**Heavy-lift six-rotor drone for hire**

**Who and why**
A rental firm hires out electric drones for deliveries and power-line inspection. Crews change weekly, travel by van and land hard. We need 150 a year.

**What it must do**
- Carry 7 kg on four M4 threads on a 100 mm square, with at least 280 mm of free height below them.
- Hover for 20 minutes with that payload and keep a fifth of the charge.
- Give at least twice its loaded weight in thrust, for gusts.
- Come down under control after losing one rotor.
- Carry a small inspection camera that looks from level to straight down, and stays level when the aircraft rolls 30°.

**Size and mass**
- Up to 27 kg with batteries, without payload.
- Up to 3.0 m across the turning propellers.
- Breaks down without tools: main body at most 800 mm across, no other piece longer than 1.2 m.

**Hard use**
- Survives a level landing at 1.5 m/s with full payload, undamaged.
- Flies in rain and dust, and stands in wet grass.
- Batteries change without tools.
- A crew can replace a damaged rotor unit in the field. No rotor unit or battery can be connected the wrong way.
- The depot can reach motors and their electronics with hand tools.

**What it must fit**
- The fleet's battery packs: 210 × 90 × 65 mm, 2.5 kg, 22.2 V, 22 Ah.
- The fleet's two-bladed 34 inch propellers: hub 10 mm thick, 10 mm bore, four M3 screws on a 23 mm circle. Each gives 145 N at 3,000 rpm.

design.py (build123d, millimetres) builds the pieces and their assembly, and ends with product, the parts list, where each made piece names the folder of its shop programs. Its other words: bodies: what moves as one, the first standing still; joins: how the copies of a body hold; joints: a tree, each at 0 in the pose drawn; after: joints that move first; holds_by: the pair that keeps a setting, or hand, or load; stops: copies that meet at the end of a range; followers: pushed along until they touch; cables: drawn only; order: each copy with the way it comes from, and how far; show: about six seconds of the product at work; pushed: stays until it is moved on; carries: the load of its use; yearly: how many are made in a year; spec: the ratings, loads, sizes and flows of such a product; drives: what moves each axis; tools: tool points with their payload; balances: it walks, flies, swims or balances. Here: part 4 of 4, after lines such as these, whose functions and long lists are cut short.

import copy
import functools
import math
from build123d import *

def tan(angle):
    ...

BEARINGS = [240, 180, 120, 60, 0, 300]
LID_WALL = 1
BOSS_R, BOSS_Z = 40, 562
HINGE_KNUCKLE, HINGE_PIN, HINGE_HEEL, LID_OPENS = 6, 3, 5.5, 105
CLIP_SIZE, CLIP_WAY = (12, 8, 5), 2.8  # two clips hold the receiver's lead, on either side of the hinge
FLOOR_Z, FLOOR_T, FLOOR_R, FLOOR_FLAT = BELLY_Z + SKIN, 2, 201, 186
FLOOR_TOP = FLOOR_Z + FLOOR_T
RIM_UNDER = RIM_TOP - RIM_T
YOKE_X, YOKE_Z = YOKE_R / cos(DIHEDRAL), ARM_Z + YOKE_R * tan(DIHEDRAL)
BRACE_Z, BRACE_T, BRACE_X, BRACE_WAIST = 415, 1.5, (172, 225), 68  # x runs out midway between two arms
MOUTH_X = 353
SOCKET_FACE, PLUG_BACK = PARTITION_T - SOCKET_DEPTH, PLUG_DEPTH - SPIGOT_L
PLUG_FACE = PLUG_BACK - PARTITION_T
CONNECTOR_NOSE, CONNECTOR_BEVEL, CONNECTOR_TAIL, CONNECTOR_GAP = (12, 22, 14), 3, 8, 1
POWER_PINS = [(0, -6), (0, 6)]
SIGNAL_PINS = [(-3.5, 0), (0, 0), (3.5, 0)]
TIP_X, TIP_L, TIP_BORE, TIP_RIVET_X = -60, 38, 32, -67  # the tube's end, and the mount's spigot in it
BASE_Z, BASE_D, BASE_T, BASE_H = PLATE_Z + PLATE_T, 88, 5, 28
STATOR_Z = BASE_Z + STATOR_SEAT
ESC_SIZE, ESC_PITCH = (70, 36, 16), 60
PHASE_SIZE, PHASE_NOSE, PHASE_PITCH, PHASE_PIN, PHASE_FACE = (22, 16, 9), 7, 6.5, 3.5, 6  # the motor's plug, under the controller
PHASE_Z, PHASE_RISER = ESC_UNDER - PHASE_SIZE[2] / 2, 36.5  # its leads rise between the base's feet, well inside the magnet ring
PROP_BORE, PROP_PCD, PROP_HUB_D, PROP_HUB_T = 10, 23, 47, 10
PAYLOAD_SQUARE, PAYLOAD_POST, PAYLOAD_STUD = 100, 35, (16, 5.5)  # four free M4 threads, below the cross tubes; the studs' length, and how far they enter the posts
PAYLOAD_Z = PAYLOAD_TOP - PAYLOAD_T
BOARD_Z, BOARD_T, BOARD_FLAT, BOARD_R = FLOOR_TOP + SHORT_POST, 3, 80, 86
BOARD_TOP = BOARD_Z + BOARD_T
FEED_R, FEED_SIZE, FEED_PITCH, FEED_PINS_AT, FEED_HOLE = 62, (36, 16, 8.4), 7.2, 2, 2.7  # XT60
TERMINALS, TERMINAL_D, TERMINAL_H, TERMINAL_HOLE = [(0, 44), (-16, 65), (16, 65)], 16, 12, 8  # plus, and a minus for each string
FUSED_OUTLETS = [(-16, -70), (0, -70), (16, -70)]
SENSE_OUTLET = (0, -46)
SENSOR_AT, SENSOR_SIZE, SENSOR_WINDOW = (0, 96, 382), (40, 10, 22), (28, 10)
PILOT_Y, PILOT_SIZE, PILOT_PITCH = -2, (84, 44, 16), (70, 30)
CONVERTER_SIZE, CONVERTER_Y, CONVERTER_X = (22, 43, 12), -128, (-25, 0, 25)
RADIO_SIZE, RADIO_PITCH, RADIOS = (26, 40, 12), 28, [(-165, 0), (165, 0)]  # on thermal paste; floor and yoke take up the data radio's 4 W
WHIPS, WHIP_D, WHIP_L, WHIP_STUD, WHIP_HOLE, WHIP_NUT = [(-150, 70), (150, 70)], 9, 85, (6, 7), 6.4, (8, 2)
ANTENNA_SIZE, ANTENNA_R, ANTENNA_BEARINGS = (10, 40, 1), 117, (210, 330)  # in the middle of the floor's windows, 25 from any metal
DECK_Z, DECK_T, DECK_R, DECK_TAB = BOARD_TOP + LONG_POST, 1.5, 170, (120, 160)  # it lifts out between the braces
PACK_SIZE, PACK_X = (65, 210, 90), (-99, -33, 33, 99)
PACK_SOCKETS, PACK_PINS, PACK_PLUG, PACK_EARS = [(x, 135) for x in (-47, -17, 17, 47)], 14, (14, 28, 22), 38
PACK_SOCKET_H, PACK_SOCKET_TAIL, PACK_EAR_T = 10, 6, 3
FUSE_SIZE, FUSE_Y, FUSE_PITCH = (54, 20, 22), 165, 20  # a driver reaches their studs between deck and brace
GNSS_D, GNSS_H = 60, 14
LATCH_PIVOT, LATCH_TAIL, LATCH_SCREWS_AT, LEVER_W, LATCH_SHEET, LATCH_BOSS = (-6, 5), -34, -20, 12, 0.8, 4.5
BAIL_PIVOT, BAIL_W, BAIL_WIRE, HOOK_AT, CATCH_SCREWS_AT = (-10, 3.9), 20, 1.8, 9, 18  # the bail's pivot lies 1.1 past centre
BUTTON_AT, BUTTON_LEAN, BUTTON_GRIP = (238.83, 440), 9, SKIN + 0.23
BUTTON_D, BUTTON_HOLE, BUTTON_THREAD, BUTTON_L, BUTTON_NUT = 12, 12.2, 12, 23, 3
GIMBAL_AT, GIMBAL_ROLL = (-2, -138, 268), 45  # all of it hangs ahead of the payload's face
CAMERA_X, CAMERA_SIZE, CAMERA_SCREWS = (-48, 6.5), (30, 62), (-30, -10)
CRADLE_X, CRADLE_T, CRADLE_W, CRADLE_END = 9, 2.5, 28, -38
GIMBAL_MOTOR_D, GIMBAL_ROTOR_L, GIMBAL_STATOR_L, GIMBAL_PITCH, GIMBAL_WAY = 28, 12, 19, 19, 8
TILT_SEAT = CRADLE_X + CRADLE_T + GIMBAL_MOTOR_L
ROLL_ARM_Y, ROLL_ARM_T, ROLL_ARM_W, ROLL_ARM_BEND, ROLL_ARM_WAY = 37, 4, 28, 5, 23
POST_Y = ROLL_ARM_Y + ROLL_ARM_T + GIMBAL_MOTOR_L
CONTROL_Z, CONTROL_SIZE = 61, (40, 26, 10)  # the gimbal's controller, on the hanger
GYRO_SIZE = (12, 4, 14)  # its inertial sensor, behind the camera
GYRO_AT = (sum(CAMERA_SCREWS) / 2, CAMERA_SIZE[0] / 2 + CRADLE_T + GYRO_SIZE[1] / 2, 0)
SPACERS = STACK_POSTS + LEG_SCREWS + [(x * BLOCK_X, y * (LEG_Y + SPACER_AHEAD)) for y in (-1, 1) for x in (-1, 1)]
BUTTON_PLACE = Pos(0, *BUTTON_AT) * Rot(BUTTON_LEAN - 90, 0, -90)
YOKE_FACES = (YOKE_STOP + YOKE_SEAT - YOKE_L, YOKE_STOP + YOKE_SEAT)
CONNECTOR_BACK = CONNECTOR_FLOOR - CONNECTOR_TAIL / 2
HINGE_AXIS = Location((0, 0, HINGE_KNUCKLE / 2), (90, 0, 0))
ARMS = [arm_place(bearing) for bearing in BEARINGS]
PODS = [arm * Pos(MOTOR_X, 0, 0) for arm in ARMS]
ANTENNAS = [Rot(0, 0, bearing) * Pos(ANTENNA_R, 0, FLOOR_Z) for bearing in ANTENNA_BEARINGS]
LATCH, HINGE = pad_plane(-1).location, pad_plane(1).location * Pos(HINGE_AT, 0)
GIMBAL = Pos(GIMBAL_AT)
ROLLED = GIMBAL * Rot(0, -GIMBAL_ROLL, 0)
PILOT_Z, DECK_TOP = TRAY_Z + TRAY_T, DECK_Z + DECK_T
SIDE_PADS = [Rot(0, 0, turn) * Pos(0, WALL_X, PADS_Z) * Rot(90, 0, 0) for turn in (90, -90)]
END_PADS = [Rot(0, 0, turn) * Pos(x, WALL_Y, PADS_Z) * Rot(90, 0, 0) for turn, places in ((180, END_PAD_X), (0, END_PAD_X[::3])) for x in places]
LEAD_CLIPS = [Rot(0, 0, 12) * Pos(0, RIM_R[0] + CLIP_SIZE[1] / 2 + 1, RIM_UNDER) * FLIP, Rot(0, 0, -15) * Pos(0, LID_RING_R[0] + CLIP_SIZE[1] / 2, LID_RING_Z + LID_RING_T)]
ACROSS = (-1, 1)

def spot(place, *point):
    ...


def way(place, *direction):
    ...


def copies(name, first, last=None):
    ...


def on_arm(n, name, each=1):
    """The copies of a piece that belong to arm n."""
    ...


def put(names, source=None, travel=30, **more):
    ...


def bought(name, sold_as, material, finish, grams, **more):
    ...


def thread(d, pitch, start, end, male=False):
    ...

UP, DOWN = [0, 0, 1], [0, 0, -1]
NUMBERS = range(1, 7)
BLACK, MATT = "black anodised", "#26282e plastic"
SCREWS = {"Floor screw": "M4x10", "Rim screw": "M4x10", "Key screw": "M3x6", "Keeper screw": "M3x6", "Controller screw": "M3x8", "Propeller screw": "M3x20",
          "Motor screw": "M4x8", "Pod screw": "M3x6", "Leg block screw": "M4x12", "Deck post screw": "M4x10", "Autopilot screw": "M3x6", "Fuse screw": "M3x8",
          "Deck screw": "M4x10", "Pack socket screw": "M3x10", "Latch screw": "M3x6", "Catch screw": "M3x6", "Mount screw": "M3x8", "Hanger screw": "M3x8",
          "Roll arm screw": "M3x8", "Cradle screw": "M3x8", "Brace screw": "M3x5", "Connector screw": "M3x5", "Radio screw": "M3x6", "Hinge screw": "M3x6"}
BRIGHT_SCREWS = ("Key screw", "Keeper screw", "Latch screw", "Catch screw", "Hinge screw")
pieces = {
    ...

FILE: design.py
    **bought("Gimbal controller", "two-axis gimbal controller in a case, 12 V 1 W", "aluminium", BLACK, 16,
             threads=[thread(3, 0.5, (side * GIMBAL_PITCH / 2, 0, 0), (side * GIMBAL_PITCH / 2, 0, 6)) for side in ACROSS]),
    **bought("Gimbal gyro", "inertial sensor module for gimbals, six axes, potted, 5 V 0.1 W", "ABS", "black plastic", 2),
    **bought("Camera", "inspection camera 4K, 12 V 4 W", "PC", "black plastic", 110,
             threads=[thread(3, 0.5, (x, CAMERA_SIZE[0] / 2, 0), (x, CAMERA_SIZE[0] / 2 - 6, 0)) for x in CAMERA_SCREWS]),
    **{name: {"bought": "ISO7380 " + size, "material": "stainless steel 304", "finish": "stainless steel" if name in BRIGHT_SCREWS else "black"} for name, size in SCREWS.items()},
}


def propeller_of(n):
    return f"Propeller {'CCW' if n % 2 else 'CW'}-{(n + 1) // 2}"


def arm_joins(n):
    pairs = [("Arm socket", "Arm yoke", "glue"), ("Arm key", "Arm socket", "glue"), ("Arm tube", "Arm plug", "glue"), ("Motor mount", "Arm tube", "glue"),
             ("Socket partition", "Arm socket", "glue"), ("Plug partition", "Arm plug", "glue"), ("Yoke brace", "Arm yoke", "glue"),
             ("Pod upper half", "Arm tube", "glue"), ("Pod upper half", "Motor mount", "glue"),
             ("Stator core", "Motor base", "glue"), ("Magnet ring", "Motor bell", "glue"), ("Motor shaft", "Motor bell", "press")]
    return [*[[f"{a}-{n}", f"{b}-{n}", how] for a, b, how in pairs], *[[pin, f"Arm yoke-{n}", "press"] for pin in on_arm(n, "Yoke pin", 2)],
            [f"Yoke brace-{n}", f"Arm yoke-{(n - 2) % 6 + 1}", "glue"],
            *[[skin, f"{name}-{n}", "glue"] for skin in ("Upper skin-1", "Lower skin-1") for name in ("Arm socket", "Seam strip")],
            *[[f"{name}-{n}", "Distribution board-1", "solder"] for name in ("Feed plug", "Feed fuse")]]


def socket_steps(n):
    out, up = way(ARMS[n - 1], 1, 0, 0), way(ARMS[n - 1], *UP)
    return [{"group": f"socket {n}", "steps": [put(f"Arm yoke-{n}"), put(on_arm(n, "Yoke pin", 2), DOWN, 10), put(f"Arm socket-{n}", out, 60), put(f"Arm rivet-{n}", up, 10),
                                               put(f"Arm key-{n}", up, 10), put(f"Socket partition-{n}", out, 80)]},
            put(f"@socket {n}", UP)]


def arm_steps(n):
    out, back, side, up, down = (way(ARMS[n - 1], *d) for d in ((1, 0, 0), (-1, 0, 0), (0, 1, 0), UP, DOWN))
    outer, inner = on_arm(n, "Bearing outer ring", 2), on_arm(n, "Bearing inner ring", 2)
    return [
        {"group": f"bell {n}", "steps": [put(f"Motor bell-{n}"), put(f"Motor shaft-{n}", up, 50), put(f"Wave washer-{n}", down, 35)]},
        {"group": f"motor {n}", "steps": [
            put(f"Motor base-{n}"), put([outer[1], inner[1]], down), put(f"Bearing sleeve-{n}", down, 25), put([outer[0], inner[0]], down, 10),
            put([f"Stator core-{n}", f"Stator winding-{n}", f"Magnet ring-{n}"], up, 25),  # the magnet ring is bonded to the bell first, and comes with it
            put(f"@bell {n}", up, 40), put(f"Circlip-{n}", down, 8)]},
        {"group": f"arm {n}", "steps": [
            put(f"Arm plug-{n}"), put(f"Coupling seal-{n}", back, 60), put(f"Plug partition-{n}", back, 15),
            put(f"Nut drag ring-{n}", out, 70), put(f"Ring nut-{n}", out, 85),
            put(f"Arm tube-{n}", out, 70), put(f"Nut keeper-{n}", up, 15), put(f"Keeper screw-{n}", up, 10),
            put(f"Motor mount-{n}", out, 55), put(f"Arm rivet-{n + 6}", down, 10), put(f"Pod upper half-{n}", up, 40),
            put(f"Speed controller-{n}", down, 30), put(on_arm(n, "Controller screw", 2), up, 35), put(f"@motor {n}", up, 30), put(on_arm(n, "Motor screw", 4), down, 15),
            put(f"Phase plug-{n}", side, 10), put(f"Pod lower half-{n}", down, 30), put(on_arm(n, "Pod screw", 2), down, 35),
            put(f"Plug connector-{n}", back, 30), put(on_arm(n + 6, "Connector screw", 2), back, 15)]},
        put(f"Socket connector-{n}", out, 85), put(on_arm(n, "Connector screw", 2), out, 80),  # two screws through the mouth renew either half
        put(f"Key saddle-{n}", up, 15), put(f"Key screw-{n}", up, 12), put(f"@arm {n}", out, 80)]


def propeller_steps(n):
    up = way(ARMS[n - 1], *UP)
    return [put(propeller_of(n), up), put(f"Clamp disc-{n}", up, 10), put(on_arm(n, "Propeller screw", 4), up, 25)]


def cross_steps(n, y):
    return [{"group": f"cross tube {n}", "steps": [put(f"Cross tube-{n}"), put(f"Leg block-{2 * n - 1}", [-1, 0, 0], 45), put(f"Leg block-{2 * n}", [1, 0, 0], 45)]},
            put(f"@cross tube {n}", DOWN), put(copies("Leg block screw", 4 * n - 3, 4 * n), UP, 15)]


def skid_steps(n, x):
    front, rear = [0, -1, 0], [0, 1, 0]
    return [{"group": f"skid {n}", "steps": [
        put(f"Skid-{n}"), put(f"Skid tee-{n}", front, 240), put(f"Skid tee-{n + 2}", rear, 240), put(f"Skid cap-{n}", front, 20), put(f"Skid cap-{n + 2}", rear, 20),
        put([f"Leg-{n}", f"Leg-{n + 2}"], UP), put(f"Tee rivet-{n}", front, 10), put(f"Tee rivet-{n + 2}", rear, 10)]},
        put(f"@skid {n}", [x, 0, 0], 80), put(f"Leg pin-{n}", front, 40), put(f"Leg pin-{n + 2}", rear, 40), put([f"Leg clip-{n}", f"Leg clip-{n + 2}"], [-x, 0, 0], 14)]


TILT_AXIS, TILT_BACK = way(ROLLED, 1, 0, 0), way(ROLLED, -1, 0, 0)
LATCH_OUT, LATCH_IN, HINGE_OUT, HINGE_IN = (way(place, *direction) for place in (LATCH, HINGE) for direction in (UP, DOWN))

order = [
    put("Floor plate-1"), *[step for n in NUMBERS for step in socket_steps(n)], put(copies("Floor screw", 1, 12), DOWN, 15),
    put(copies("Yoke brace", 1, 6), UP, 90), put(copies("Brace screw", 1, 36), UP, 10),
    {"group": "rim", "steps": [put("Rim frame-1"), put("Lead clip-1", DOWN, 10)]}, put("@rim", UP), put(copies("Rim screw", 1, 12), UP, 15),
    put(copies("Deck post", 1, 4), UP, 10), put(copies("Deck post screw", 1, 4), DOWN, 15),
    put("Main fuse-1", UP, 10), put("Main fuse-2", UP, 10), put(copies("Fuse screw", 1, 4), DOWN, 15),
    put(["Control receiver-1", "Data radio-1"], UP, 10), put(copies("Radio screw", 1, 4), DOWN, 15),
    {"group": "upper shell", "steps": [
        put("Upper skin-1"), put("Arming button-1", way(BUTTON_PLACE, *UP), 28), put("Button nut-1", way(BUTTON_PLACE, *DOWN), 25), put("Backing plate-3", HINGE_IN, 10),
        put([f"Latch {part}-1" for part in ("base", "lever", "bail")], LATCH_OUT, 15), put(copies("Latch washer", 1, 2), LATCH_IN, 10), put(copies("Latch screw", 1, 2), LATCH_IN, 10)]},
    {"group": "lower shell", "steps": [put("Lower skin-1"), put(copies("Seam strip", 1, 6), UP, 15)]},
    put("@lower shell", DOWN, 80), put("@upper shell", UP, 80), put("Lid gasket-1", UP, 10),
    {"group": "payload plate", "steps": [put("Payload plate-1"), put("Belly grommet-1", DOWN, 10), put(copies("Belly spacer", 1, len(SPACERS)), UP, 10)]},
    put("@payload plate", DOWN, 10), put(copies("Board post", 1, 4), UP, 10), put(copies("Payload stud", 1, 4), DOWN, 15), put(copies("Payload post", 1, 4), DOWN, 10),
    *cross_steps(1, -1), *cross_steps(2, 1), *skid_steps(1, -1), *skid_steps(2, 1),
    put([*copies("Converter 5 V", 1, 2), "Converter 12 V-1", "Current sensor-1", *copies("Antenna", 1, 2)], UP, 150),
    put(copies("Whip antenna", 1, 2), DOWN, 15), put(copies("Whip nut", 1, 2), UP, 10),
    {"group": "autopilot", "steps": [put("Autopilot-1"), put("Autopilot tray-1", DOWN, 10), put(copies("Autopilot screw", 1, 4), DOWN, 10)]},
    {"group": "board", "steps": [put("Distribution board-1"), put(copies("Feed plug", 1, 6) + copies("Feed fuse", 1, 6) + copies("Supply terminal", 1, 3), UP, 10),
                                 put(copies("Autopilot damper", 1, 4), UP, 10), put("@autopilot", UP, 10)]},
    put("@board", UP, 140), put(copies("Stack post", 1, 4), UP, 12),
    {"group": "deck", "steps": [put("Battery deck-1"), put(copies("Pack socket", 1, 4), UP, 15),
                                put(copies("Pack socket screw", 1, 8), UP, 12), put(copies("Pack socket nut", 1, 8), DOWN, 8),
                                *[put(f"{name}-{k + 1}", way(place, *UP), 10) for name, places in (("Side pad", SIDE_PADS), ("End pad", END_PADS)) for k, place in enumerate(places)]]},
    put("@deck", UP, 110), put(copies("Deck screw", 1, 8), UP, 15), put("Battery mat-1", UP, 100),
    *[step for n in NUMBERS for step in arm_steps(n)],
    {"group": "camera", "steps": [put(["Gimbal stator-2", "Gimbal rotor-2"]), put("Camera cradle-1", TILT_BACK, 10), put(copies("Cradle screw", 1, 2), TILT_BACK, 10),
                                  put("Camera-1", [0, -1, 0], 40), put(copies("Cradle screw", 3, 4), [0, 1, 0], 10), put("Gimbal gyro-1", [0, 1, 0], 10)]},
    {"group": "gimbal", "steps": [put("Gimbal hanger-1"), put(["Gimbal stator-1", "Gimbal rotor-1"], [0, -1, 0], 10), put("Gimbal controller-1", [0, -1, 0], 10),
                                  put(copies("Hanger screw", 1, 4), [0, 1, 0], 10), put(copies("Gimbal mount", 1, 4), UP, 25), put(copies("Gimbal bar", 1, 2), DOWN, 8)]},
    put(copies("Gimbal post", 1, 4), DOWN, 10), put("@gimbal", DOWN, 30), put(copies("Mount screw", 1, 4), DOWN, 10),
    put("Roll arm-1", [0, -1, 0], 15), put(copies("Roll arm screw", 1, 2), [0, -1, 0], 12), put("Arm grommet-1", [0, -1, 0], 10), put("Tilt housing-1", [0, -1, 0], 35),
    put("@camera", TILT_BACK, 35), put(copies("Roll arm screw", 3, 4), TILT_AXIS, 15),
    *[step for n in NUMBERS for step in propeller_steps(n)],
    put(copies("Battery pack", 1, 4), UP, 100), put(copies("Pack strap", 1, 4), in_place="threaded"), put(copies("Pack plug", 1, 4), UP, 20),
    {"group": "lid", "steps": [
        put("Lid-1"), put("Satellite receiver-1", DOWN, 70), put("Backing plate-1", LATCH_IN, 10), put("Catch plate-1", LATCH_OUT, 10), put(copies("Catch screw", 1, 2), LATCH_OUT, 10),
        put("Backing plate-2", HINGE_IN, 10), put(["Hinge fixed leaf-1", "Hinge moving leaf-1"], HINGE_OUT, 10), put(copies("Hinge screw", 3, 4), HINGE_OUT, 10),
        {"group": "lid ring", "steps": [put("Lid ring-1"), put("Lead clip-2", UP, 10), put("Lid peg-1", DOWN, 10), put("Lid buffer-1", DOWN, 12)]}, put("@lid ring", DOWN, 15)]},
    put("@lid", UP, 40, aside={"Latch bail-1": way(LATCH, 0, 0, 30)}), put(copies("Hinge screw", 1, 2), HINGE_OUT, 10),  # the bail is swung out of the way
]

RED, DARK, SIGNAL, PHASE = "red rubber", "black rubber", "grey rubber", "yellow rubber"
PACK_WIRE, FEED_WIRE, PHASE_WIRE, THIN_WIRE, COAX = 6.3, 4.5, 4.5, 2.5, 1.4  # 8 and 12 AWG in silicone; sheathed cores; RG178
LOOM_Z, UNDER_BOARD_Z = PILOT_Z + 10, FLOOR_TOP + 5  # the two levels at which thin cables cross the bay


def run(d, *corners, body="frame"):
    """Points along straight stretches whose corners are rounded to three diameters."""
    corners = [Vector(corner) for corner in corners]
    headings = [(b - a).normalized() for a, b in zip(corners, corners[1:])]
    marks = [(corners[0], headings[0])]
    for corner, before, after in zip(corners[1:], headings, headings[1:]):
        back = 3.01 * d * tan(before.get_angle(after) / 2)
        marks += [(corner - before * back, before), (corner + after * back, after)]
    marks.append((corners[-1], headings[-1]))
    apart = [mark for mark, following in zip(marks, marks[1:]) if (following[0] - mark[0]).length > 0.3] + marks[-1:]
    return [[body, [round(v, 2) for v in point], [round(v, 4) for v in heading]] for point, heading in apart]


def cable(d, finish, *corners, body="frame"):
    return {"d": d, "finish": finish, "through": run(d, *corners, body=body)}


def arm_cables(n):
    """Board and autopilot to the socket, plug to the controller, controller to the winding."""
    arm, pod, flat = ARMS[n - 1], PODS[n - 1], Rot(0, 0, BEARINGS[n - 1])
    socket_back, plug_back, controller = MOUTH_X + SOCKET_FACE - CONNECTOR_TAIL, MOUTH_X + PLUG_FACE - CONNECTOR_BACK, ESC_SIZE[0] / 2
    mouth, feed_end, feed_z = YOKE_X + YOKE_FACES[0] - 7, FEED_R + FEED_SIZE[0], BOARD_TOP + FEED_SIZE[2] / 2

    def along_tube(y, z):
        """With slack, through the mount's bulkhead to the controller's plugs."""
        return [*[spot(arm, MOUTH_X + 110 * k, y, z - 6 * (-1) ** k) for k in (1, 2, 3)], spot(pod, TIP_X - TIP_L, y, z), spot(pod, -controller, y, z)]

    for (down, y), colour in zip(POWER_PINS, (DARK, RED)):
        feed_y = math.copysign(FEED_PITCH / 2, y)
        yield cable(FEED_WIRE, colour, spot(flat, feed_end, feed_y, feed_z), spot(flat, feed_end + 20, feed_y, feed_z), spot(arm, mouth, feed_y, -12),
                    spot(arm, socket_back - 30, y, -down), spot(arm, socket_back, y, -down))
        yield cable(FEED_WIRE, colour, spot(arm, plug_back, y, -down), spot(arm, MOUTH_X, y, -down), *along_tube(feed_y, -2.5))
    line, up = Vector(spot(flat, 60, 0, LOOM_Z)), -SIGNAL_PINS[0][0]
    port = [(line.X, PILOT_Y + math.copysign(PILOT_SIZE[1] / 2, line.Y), LOOM_Z), line] if abs(line.Y) > 1 else [(math.copysign(PILOT_SIZE[0] / 2, line.X), 0, LOOM_Z)]
    yield cable(THIN_WIRE, SIGNAL, *port, spot(flat, 120, 0, LOOM_Z), spot(arm, mouth, 0, -6), spot(arm, socket_back - 30, 0, up), spot(arm, socket_back, 0, up))
    yield cable(THIN_WIRE, SIGNAL, spot(arm, plug_back, 0, up), spot(arm, MOUTH_X, 0, up), *along_tube(0, 3.5))
    for x in (-PHASE_PITCH, 0, PHASE_PITCH):
        yield cable(PHASE_WIRE, PHASE, *[spot(pod, x, y, z) for y, z in ((PHASE_FACE + PHASE_SIZE[1], PHASE_Z), (PHASE_RISER, PHASE_Z), (PHASE_RISER, STATOR_Z - 7))])


def pack_cables(side):
    """One string. Every pack has plus on its square sleeve: the inner pack's goes to the plus terminal, the outer pack's through the fuse to the inner one's minus."""
    back, plug_top, tail = PACK_SIZE[1] / 2, DECK_TOP + PACK_SOCKET_H + PACK_PLUG[2], DECK_TOP - PACK_SOCKET_TAIL
    (inner, y), (outer, _) = PACK_SOCKETS[2:]
    front, rear, level = y - PACK_PINS / 2, y + PACK_PINS / 2, SENSOR_AT[2]
    for row, colours, above in ((front, (RED, DARK), 22), (rear, (DARK, RED), 36)):
        yield cable(PACK_WIRE, colours[0], (side * inner, back, plug_top + above), (side * inner, row, plug_top + above), (side * inner, row, plug_top))
        start = side * (PACK_X[-1] + 14)
        yield cable(PACK_WIRE, colours[1], (start, back, plug_top + above), (start, row, plug_top + above), (side * outer, row, plug_top + above), (side * outer, row, plug_top))
    for x in (side * inner, side * outer):
        yield cable(PACK_WIRE, PHASE, (x, rear, tail), (x, rear, FLOOR_TOP + 25), (x, FUSE_Y - FUSE_SIZE[1] / 2, FLOOR_TOP + 12))
    plus, minus, knee = Vector(*TERMINALS[0], level), Vector(*TERMINALS[1 + (side > 0)], level), Vector(side * outer, front, level)
    yield cable(PACK_WIRE, RED, (side * inner, front, tail), (side * inner, front, level), *[plus + (side * PACK_WIRE / 2, back) for back in (34, TERMINAL_D / 2 - 0.5)])
    yield cable(PACK_WIRE, DARK, (side * outer, front, tail), knee, minus + (knee - minus).normalized() * TERMINAL_D / 2)


def bay_cables():
    front, rear, end = PILOT_Y - PILOT_SIZE[1] / 2, PILOT_Y + PILOT_SIZE[1] / 2, PILOT_SIZE[0] / 2
    converter, gap, low = CONVERTER_Y + CONVERTER_SIZE[1] / 2, -BOARD_R - 8, UNDER_BOARD_Z
    for (x, y), to in zip(FUSED_OUTLETS, CONVERTER_X):
        yield cable(THIN_WIRE, RED, (x, y - 5, BOARD_TOP + 4), (x, gap + 5, BOARD_TOP + 4), (0.8 * to, converter + 6, low + 2), (0.8 * to, converter, low + 2))
    wide, long, top = RADIO_SIZE[0] / 2, RADIO_SIZE[1] / 2, FLOOR_TOP + RADIO_SIZE[2]
    for side, (x, y), antenna, whip in zip(ACROSS, RADIOS, ANTENNAS, WHIPS):
        out, port, dipole = side * (CONVERTER_X[-1] + 6), x - side * (wide - 4), antenna.position
        yield cable(THIN_WIRE, RED, (out, converter, low), (out, gap, low), (out, gap, LOOM_Z - 4), (side * 12, front - 15, LOOM_Z - 4), (side * 12, front, LOOM_Z - 4))
        yield cable(THIN_WIRE, SIGNAL, (port, 11, top), (port, 11, LOOM_Z - 4), (side * end, 11, LOOM_Z - 4))
        yield cable(COAX, DARK, (port, y - long, low), (port, y - long - 10, low), (dipole.X, dipole.Y, low), dipole + (0, 0, ANTENNA_SIZE[2]))
        yield cable(COAX, DARK, (x, y + long, top - 2), (x, y + long + 15, top - 2), (*whip, top), (*whip, FLOOR_Z + WHIP_STUD[1]))
    port = RADIOS[0][0] + wide - 4
    yield cable(THIN_WIRE, RED, (port, 15, top), (port, 15, LOOM_Z - 4), (-end, 15, LOOM_Z - 4))
    radio = RADIOS[1][0] - wide
    yield cable(THIN_WIRE, RED, (8, converter, low), (8, -8, low), (radio, -8, low))
    yield cable(THIN_WIRE, SIGNAL, (*SENSE_OUTLET, BOARD_TOP + 6), (*SENSE_OUTLET, LOOM_Z), (0, front, LOOM_Z))
    sensor_top = Vector(SENSOR_AT) + (13, 0, SENSOR_SIZE[2] / 2)
    yield cable(COAX, SIGNAL, sensor_top, sensor_top + (0, 0, 5), (sensor_top.X, rear, sensor_top.Z + 5))
    control = Vector(spot(GIMBAL, 0, POST_Y, CONTROL_Z))
    attitude = [(-end, -14, LOOM_Z - 4), (-BOARD_R - 6, -22, LOOM_Z - 4), (-BOARD_R - 6, -22, low)]
    for colour, (across, back), start in ((DARK, (1.4, -0.8), [(4, converter, low), (4, -40, low)]), (SIGNAL, (0, 1.6), [(radio, 8, low), (40, 8, low)]), (SIGNAL, (-1.4, -0.8), attitude)):
        yield cable(THIN_WIRE, colour, *start, (across, back, low + 2), (across, back, control.Z - back), control + (across, 0, -back))
    for colour, across in ((DARK, -1.4), (SIGNAL, 1.4)):
        yield cable(THIN_WIRE, colour, *[spot(GIMBAL, across, POST_Y - CONTROL_SIZE[2] / 2, z) for z in (CONTROL_Z - CONTROL_SIZE[1] / 2, GIMBAL_MOTOR_D / 2)])
    rotor_y = ROLL_ARM_Y + ROLL_ARM_T + GIMBAL_ROTOR_L / 2 + 2
    for colour, z in ((DARK, -1.4), (SIGNAL, 1.4)):
        yield cable(THIN_WIRE, colour, *[spot(ROLLED, x, y, z) for x, y in ((GIMBAL_MOTOR_D / 2, rotor_y), (ROLL_ARM_WAY, rotor_y), (ROLL_ARM_WAY, GIMBAL_MOTOR_D / 2))], body="roll arm")
    yield cable(THIN_WIRE, DARK, spot(ROLLED, CRADLE_X + CRADLE_T, 0, 0), spot(ROLLED, CAMERA_X[1], 0, 0), body="camera")
    lead = GYRO_AT[1] + 1
    yield cable(COAX, DARK, *[spot(ROLLED, GYRO_AT[0], y, z) for y, z in ((lead, GYRO_SIZE[2] / 2), (lead, CRADLE_W / 2 + 6), (CAMERA_SIZE[0] / 2, CRADLE_W / 2 + 6))], body="camera")
    riser = (DECK_TAB[1] + BRACE_X[0]) / 2
    for side, colour in zip(ACROSS, (SIGNAL, DARK)):
        tab, x = 2.5 * side, 8 + 1.3 * side
        yield cable(COAX, colour, (x, rear, LOOM_Z + 2), (x, riser, LOOM_Z + 2), (x, riser, BUTTON_AT[1] - 8 + tab),
                    spot(BUTTON_PLACE, tab, 0, -BUTTON_L - 12), spot(BUTTON_PLACE, tab, 0, -BUTTON_L))
    puck, loop = BOSS_Z - LID_WALL - 10, RIM_UNDER - 25
    (rim_in, rim_out), (lid_in, lid_out) = ([Vector(spot(clip, x, 0, CLIP_SIZE[2] / 2)) for x in (-16, 16)] for clip in LEAD_CLIPS)
    yield {"d": THIN_WIRE, "finish": SIGNAL, "through": [  # between its clips the lead runs along the hinge, in a loop that is longer than the open lid needs
        *run(THIN_WIRE, (-8, rear, LOOM_Z + 2), (-8, riser, LOOM_Z + 2), (-8, riser, 440), (rim_in.X, rim_in.Y, 440), rim_in, rim_out,
             (-15, riser, loop), (5, riser, loop), (5, riser, loop + 12)),
        *run(THIN_WIRE, (22, riser + 10, lid_in.Z), lid_in, lid_out, (lid_out.X, riser, 516), (25, 125, 534), (0, 75, puck - 2), (0, 45, puck), (0, GNSS_D / 2, puck), body="lid")]}


SPIN = {n: 1 if n % 2 else -1 for n in NUMBERS}


def spinning(turns):
    return {f"rotor {n}": 360 * turns * SPIN[n] for n in NUMBERS}


product = {
    "name": "Heavy-lift hexacopter",
    "yearly": 150,
    "balances": True,
    "pieces": pieces,
    "bodies": {
        "frame": ["Floor plate-1"],
        **{f"rotor {n}": [*[f"{name}-{n}" for name in ("Motor bell", "Motor shaft", "Magnet ring", "Wave washer", "Circlip", "Clamp disc")], propeller_of(n),
                          *on_arm(n, "Bearing inner ring", 2), *on_arm(n, "Propeller screw", 4)] for n in NUMBERS},
        "lid": ["Lid-1", "Lid ring-1", "Satellite receiver-1", "Lead clip-2", "Lid peg-1", "Lid buffer-1", "Catch plate-1", "Hinge moving leaf-1",
                *copies("Backing plate", 1, 2), *copies("Catch screw", 1, 2), *copies("Hinge screw", 3, 4)],
        "latch lever": ["Latch lever-1"],
        "latch bail": ["Latch bail-1"],
        "roll arm": ["Roll arm-1", "Arm grommet-1", "Tilt housing-1", "Gimbal rotor-1", "Gimbal stator-2", *copies("Roll arm screw", 1, 4)],
        "camera": ["Camera-1", "Camera cradle-1", "Gimbal rotor-2", "Gimbal gyro-1", *copies("Cradle screw", 1, 4)],
    },
    "joins": [  # epoxy on anodised metal and on carbon, which the bond line keeps apart; elastic polyurethane on skins and pods
        *[join for n in NUMBERS for join in arm_joins(n)],
        ["Lower skin-1", "Floor plate-1", "glue"], ["Upper skin-1", "Rim frame-1", "glue"], ["Lid gasket-1", "Upper skin-1", "glue"],
        ["Lid ring-1", "Lid-1", "glue"], ["Backing plate-1", "Lid-1", "glue"], ["Backing plate-2", "Lid-1", "glue"], ["Backing plate-3", "Upper skin-1", "glue"],
        ["Lid peg-1", "Lid ring-1", "glue"], ["Tilt housing-1", "Roll arm-1", "glue"], *[[name, "Payload plate-1", "glue"] for name in copies("Belly spacer", 1, len(SPACERS))],
        *[[name, "Battery deck-1", "glue"] for name in ["Battery mat-1", *copies("Side pad", 1, len(SIDE_PADS)), *copies("End pad", 1, len(END_PADS))]],
        # The light modules stand on acrylic foam tape, which a thread cuts through when one is changed
        ["Satellite receiver-1", "Lid-1", "glue"], ["Gimbal gyro-1", "Camera cradle-1", "glue"], ["Lead clip-1", "Rim frame-1", "glue"], ["Lead clip-2", "Lid ring-1", "glue"],
        *[[name, "Floor plate-1", "glue"] for name in [*copies("Converter 5 V", 1, 2), "Converter 12 V-1"]],
        *[[name, "Lower skin-1", "glue"] for name in ("Current sensor-1", *copies("Antenna", 1, 2))],
        *[[name, "Distribution board-1", "solder"] for name in copies("Supply terminal", 1, 3)],
        *[[name, host, "snap"] for name in copies("Autopilot damper", 1, 4) for host in ("Distribution board-1", "Autopilot tray-1")],
        ["Belly grommet-1", "Payload plate-1", "snap"], ["Arm grommet-1", "Roll arm-1", "snap"], ["Lid buffer-1", "Lid peg-1", "press"],
        *[join for n in range(1, 5) for join in (
            [f"Leg block-{n}", f"Cross tube-{(n + 1) // 2}", "glue"], [f"Leg-{n}", f"Skid tee-{n}", "glue"],
            [f"Leg clip-{n}", f"Leg pin-{n}", "snap"], [f"Gimbal mount-{n}", "Gimbal hanger-1", "snap"], [f"Gimbal mount-{n}", f"Gimbal bar-{2 - n % 2}", "snap"],
            [f"Skid tee-{n}", f"Skid-{2 - n % 2}", "glue"], [f"Skid cap-{n}", f"Skid-{2 - n % 2}", "press"],
            [f"Pack strap-{n}", f"Battery pack-{n}", "tie"], [f"Pack strap-{n}", "Battery deck-1", "tie"])],  # the straps close by hook and loop
    ],
    "joints": [  # arms and legs come off by their nuts and pins for transport; being locked in use, they count as frame
        *[{"name": f"rotor {n}", "type": "hinge", "on": "frame", "moves": f"rotor {n}", "at": spot(PODS[n - 1], 0, 0, STATOR_Z), "axis": way(PODS[n - 1], *UP)} for n in NUMBERS],
        {"name": "gimbal roll", "type": "hinge", "on": "frame", "moves": "roll arm", "at": spot(GIMBAL, 0, POST_Y - GIMBAL_STATOR_L, 0), "axis": [0, 1, 0], "range": [0, 2 * GIMBAL_ROLL]},
        {"name": "camera tilt", "type": "hinge", "on": "roll arm", "moves": "camera", "at": spot(ROLLED, TILT_SEAT - GIMBAL_STATOR_L, 0, 0), "axis": TILT_AXIS, "range": [-30, 90]},
        {"name": "latch lever", "type": "hinge", "on": "frame", "moves": "latch lever", "at": spot(LATCH, LATCH_PIVOT[0], 0, LATCH_PIVOT[1]), "axis": way(LATCH, 0, 1, 0), "range": [0, 120]},
        {"name": "latch bail", "type": "hinge", "on": "latch lever", "moves": "latch bail", "at": spot(LATCH, BAIL_PIVOT[0], 0, BAIL_PIVOT[1]), "axis": way(LATCH, 0, -1, 0), "range": [0, 170]},
        {"name": "lid", "type": "hinge", "on": "frame", "moves": "lid", "at": spot(HINGE * HINGE_AXIS, 0, 0, 0), "axis": way(HINGE, 0, -1, 0), "range": [0, LID_OPENS],
         "after": {"latch lever": 120, "latch bail": 170}, "holds_by": "hand"},  # shut, the latch holds it; open, it leans on the hinge's stop
    ],
    "stops": [{"joint": "lid", "at": LID_OPENS, "between": ["Hinge moving leaf-1", "Hinge fixed leaf-1"]}],
    "followers": [{"joint": "latch bail", "between": ["Latch bail-1", "Catch plate-1"], "pushed": True}],
    "drives": [
        *[{"joint": f"rotor {n}", "by": [f"Stator core-{n}", f"Magnet ring-{n}"], "rated": 3.8, "peak": 5.2, "speed": 18000, "brake": False} for n in NUMBERS],
        *[{"joint": joint, "by": [f"Gimbal stator-{n}", f"Gimbal rotor-{n}"], "rated": 0.1, "peak": 0.15, "speed": 180, "brake": False} for n, joint in ((1, "gimbal roll"), (2, "camera tilt"))],
    ],
    "tools": [{"on": "Payload post-1", "at": [0, 0, PAYLOAD_Z - PAYLOAD_POST], "payload_kg": 7}],

    #   The packs take up the braking current. A diode holds spikes to 82 V; controllers, converters and capacitors bear 100 V.
    # Rotors 1 to 6: 54 A each, through a 60 A fuse of its own, a feed plug, two 12 AWG wires and the arm's connector to an 80 A controller, and by
    #   the phase plug to the winding. A short in one arm opens that fuse, and the other five rotors fly on.
    #   The controller's limit of 54 A gives 5.2 N m, 2,800 rpm and 126 N: six rotors lift 2.4 times the aircraft with its payload.
    #   Throttle and telemetry come from the autopilot by the grey cable. The controllers brake, and find the rotor by its phases: no brake, no encoder.
    # Stop: the transmitter's kill switch cuts all six throttles from afar, through the control receiver and the autopilot's separate output processor.
    #   A controller that loses its signal stops. The arming button blocks the same outputs while someone stands at the aircraft, and starts nothing:
    #   the rotors are armed from the transmitter. As on all such aircraft no contactor lies in the rail, since one that opened in flight would drop it.
    # 5 V rails: two converters behind 2 A fuses, 3 A each, to the autopilot's two inputs. It feeds and reads the control receiver, the satellite
    #   receiver, the current sensor, the board's voltage divider and the arming button, and checks the lid's compass against its own.
    # 12 V rail: one converter behind a 2 A fuse, 5 A, to the data radio and to the gimbal: controller, roll motor, slip ring, tilt motor, slip ring, camera.
    #   Each gimbal motor has its own driver and encoder. The controller steadies the camera by the gyro behind it, which shares the camera's plug;
    #   one grey cable brings it the autopilot's attitude and commands, and the other takes the video to the data radio.
    # Links: the control receiver and the data radio each have two coaxial leads, to a whip and to a dipole, and take the stronger signal.
    "cables": [*[c for n in NUMBERS for c in arm_cables(n)], *pack_cables(-1), *pack_cables(1), *bay_cables()],
    "order": order,
    "show": [
        {"move": {**spinning(1), "gimbal roll": GIMBAL_ROLL}, "seconds": 1.5, "steady": True},
        {"move": {**spinning(3.5), "camera tilt": 90}, "seconds": 1.5, "steady": True},
        {"move": {**spinning(7), "camera tilt": -20, "gimbal roll": GIMBAL_ROLL + 25}, "seconds": 1.5, "steady": True},
        {"move": {**spinning(11), "camera tilt": 30, "gimbal roll": GIMBAL_ROLL}, "seconds": 1.5, "steady": True},
    ],
    "carries": [{"on": copies("Payload post", 1, 4), "newtons": 70}],
    "spec": {
        "grams": 21150,
        "volts": 44.4, "watts": 15600,
        "loads": [{"on": "Motor base-1", "newtons": 145, "way": way(PODS[0], *UP), "at": spot(PODS[0], 0, 0, BASE_Z)}],  # one rotor's thrust at 3,000 rpm
        "mates": [["Motor bell-1", f"PCD {PROP_PCD}"], ["Payload plate-1", f"holes {PAYLOAD_SQUARE}"]],
    },
}
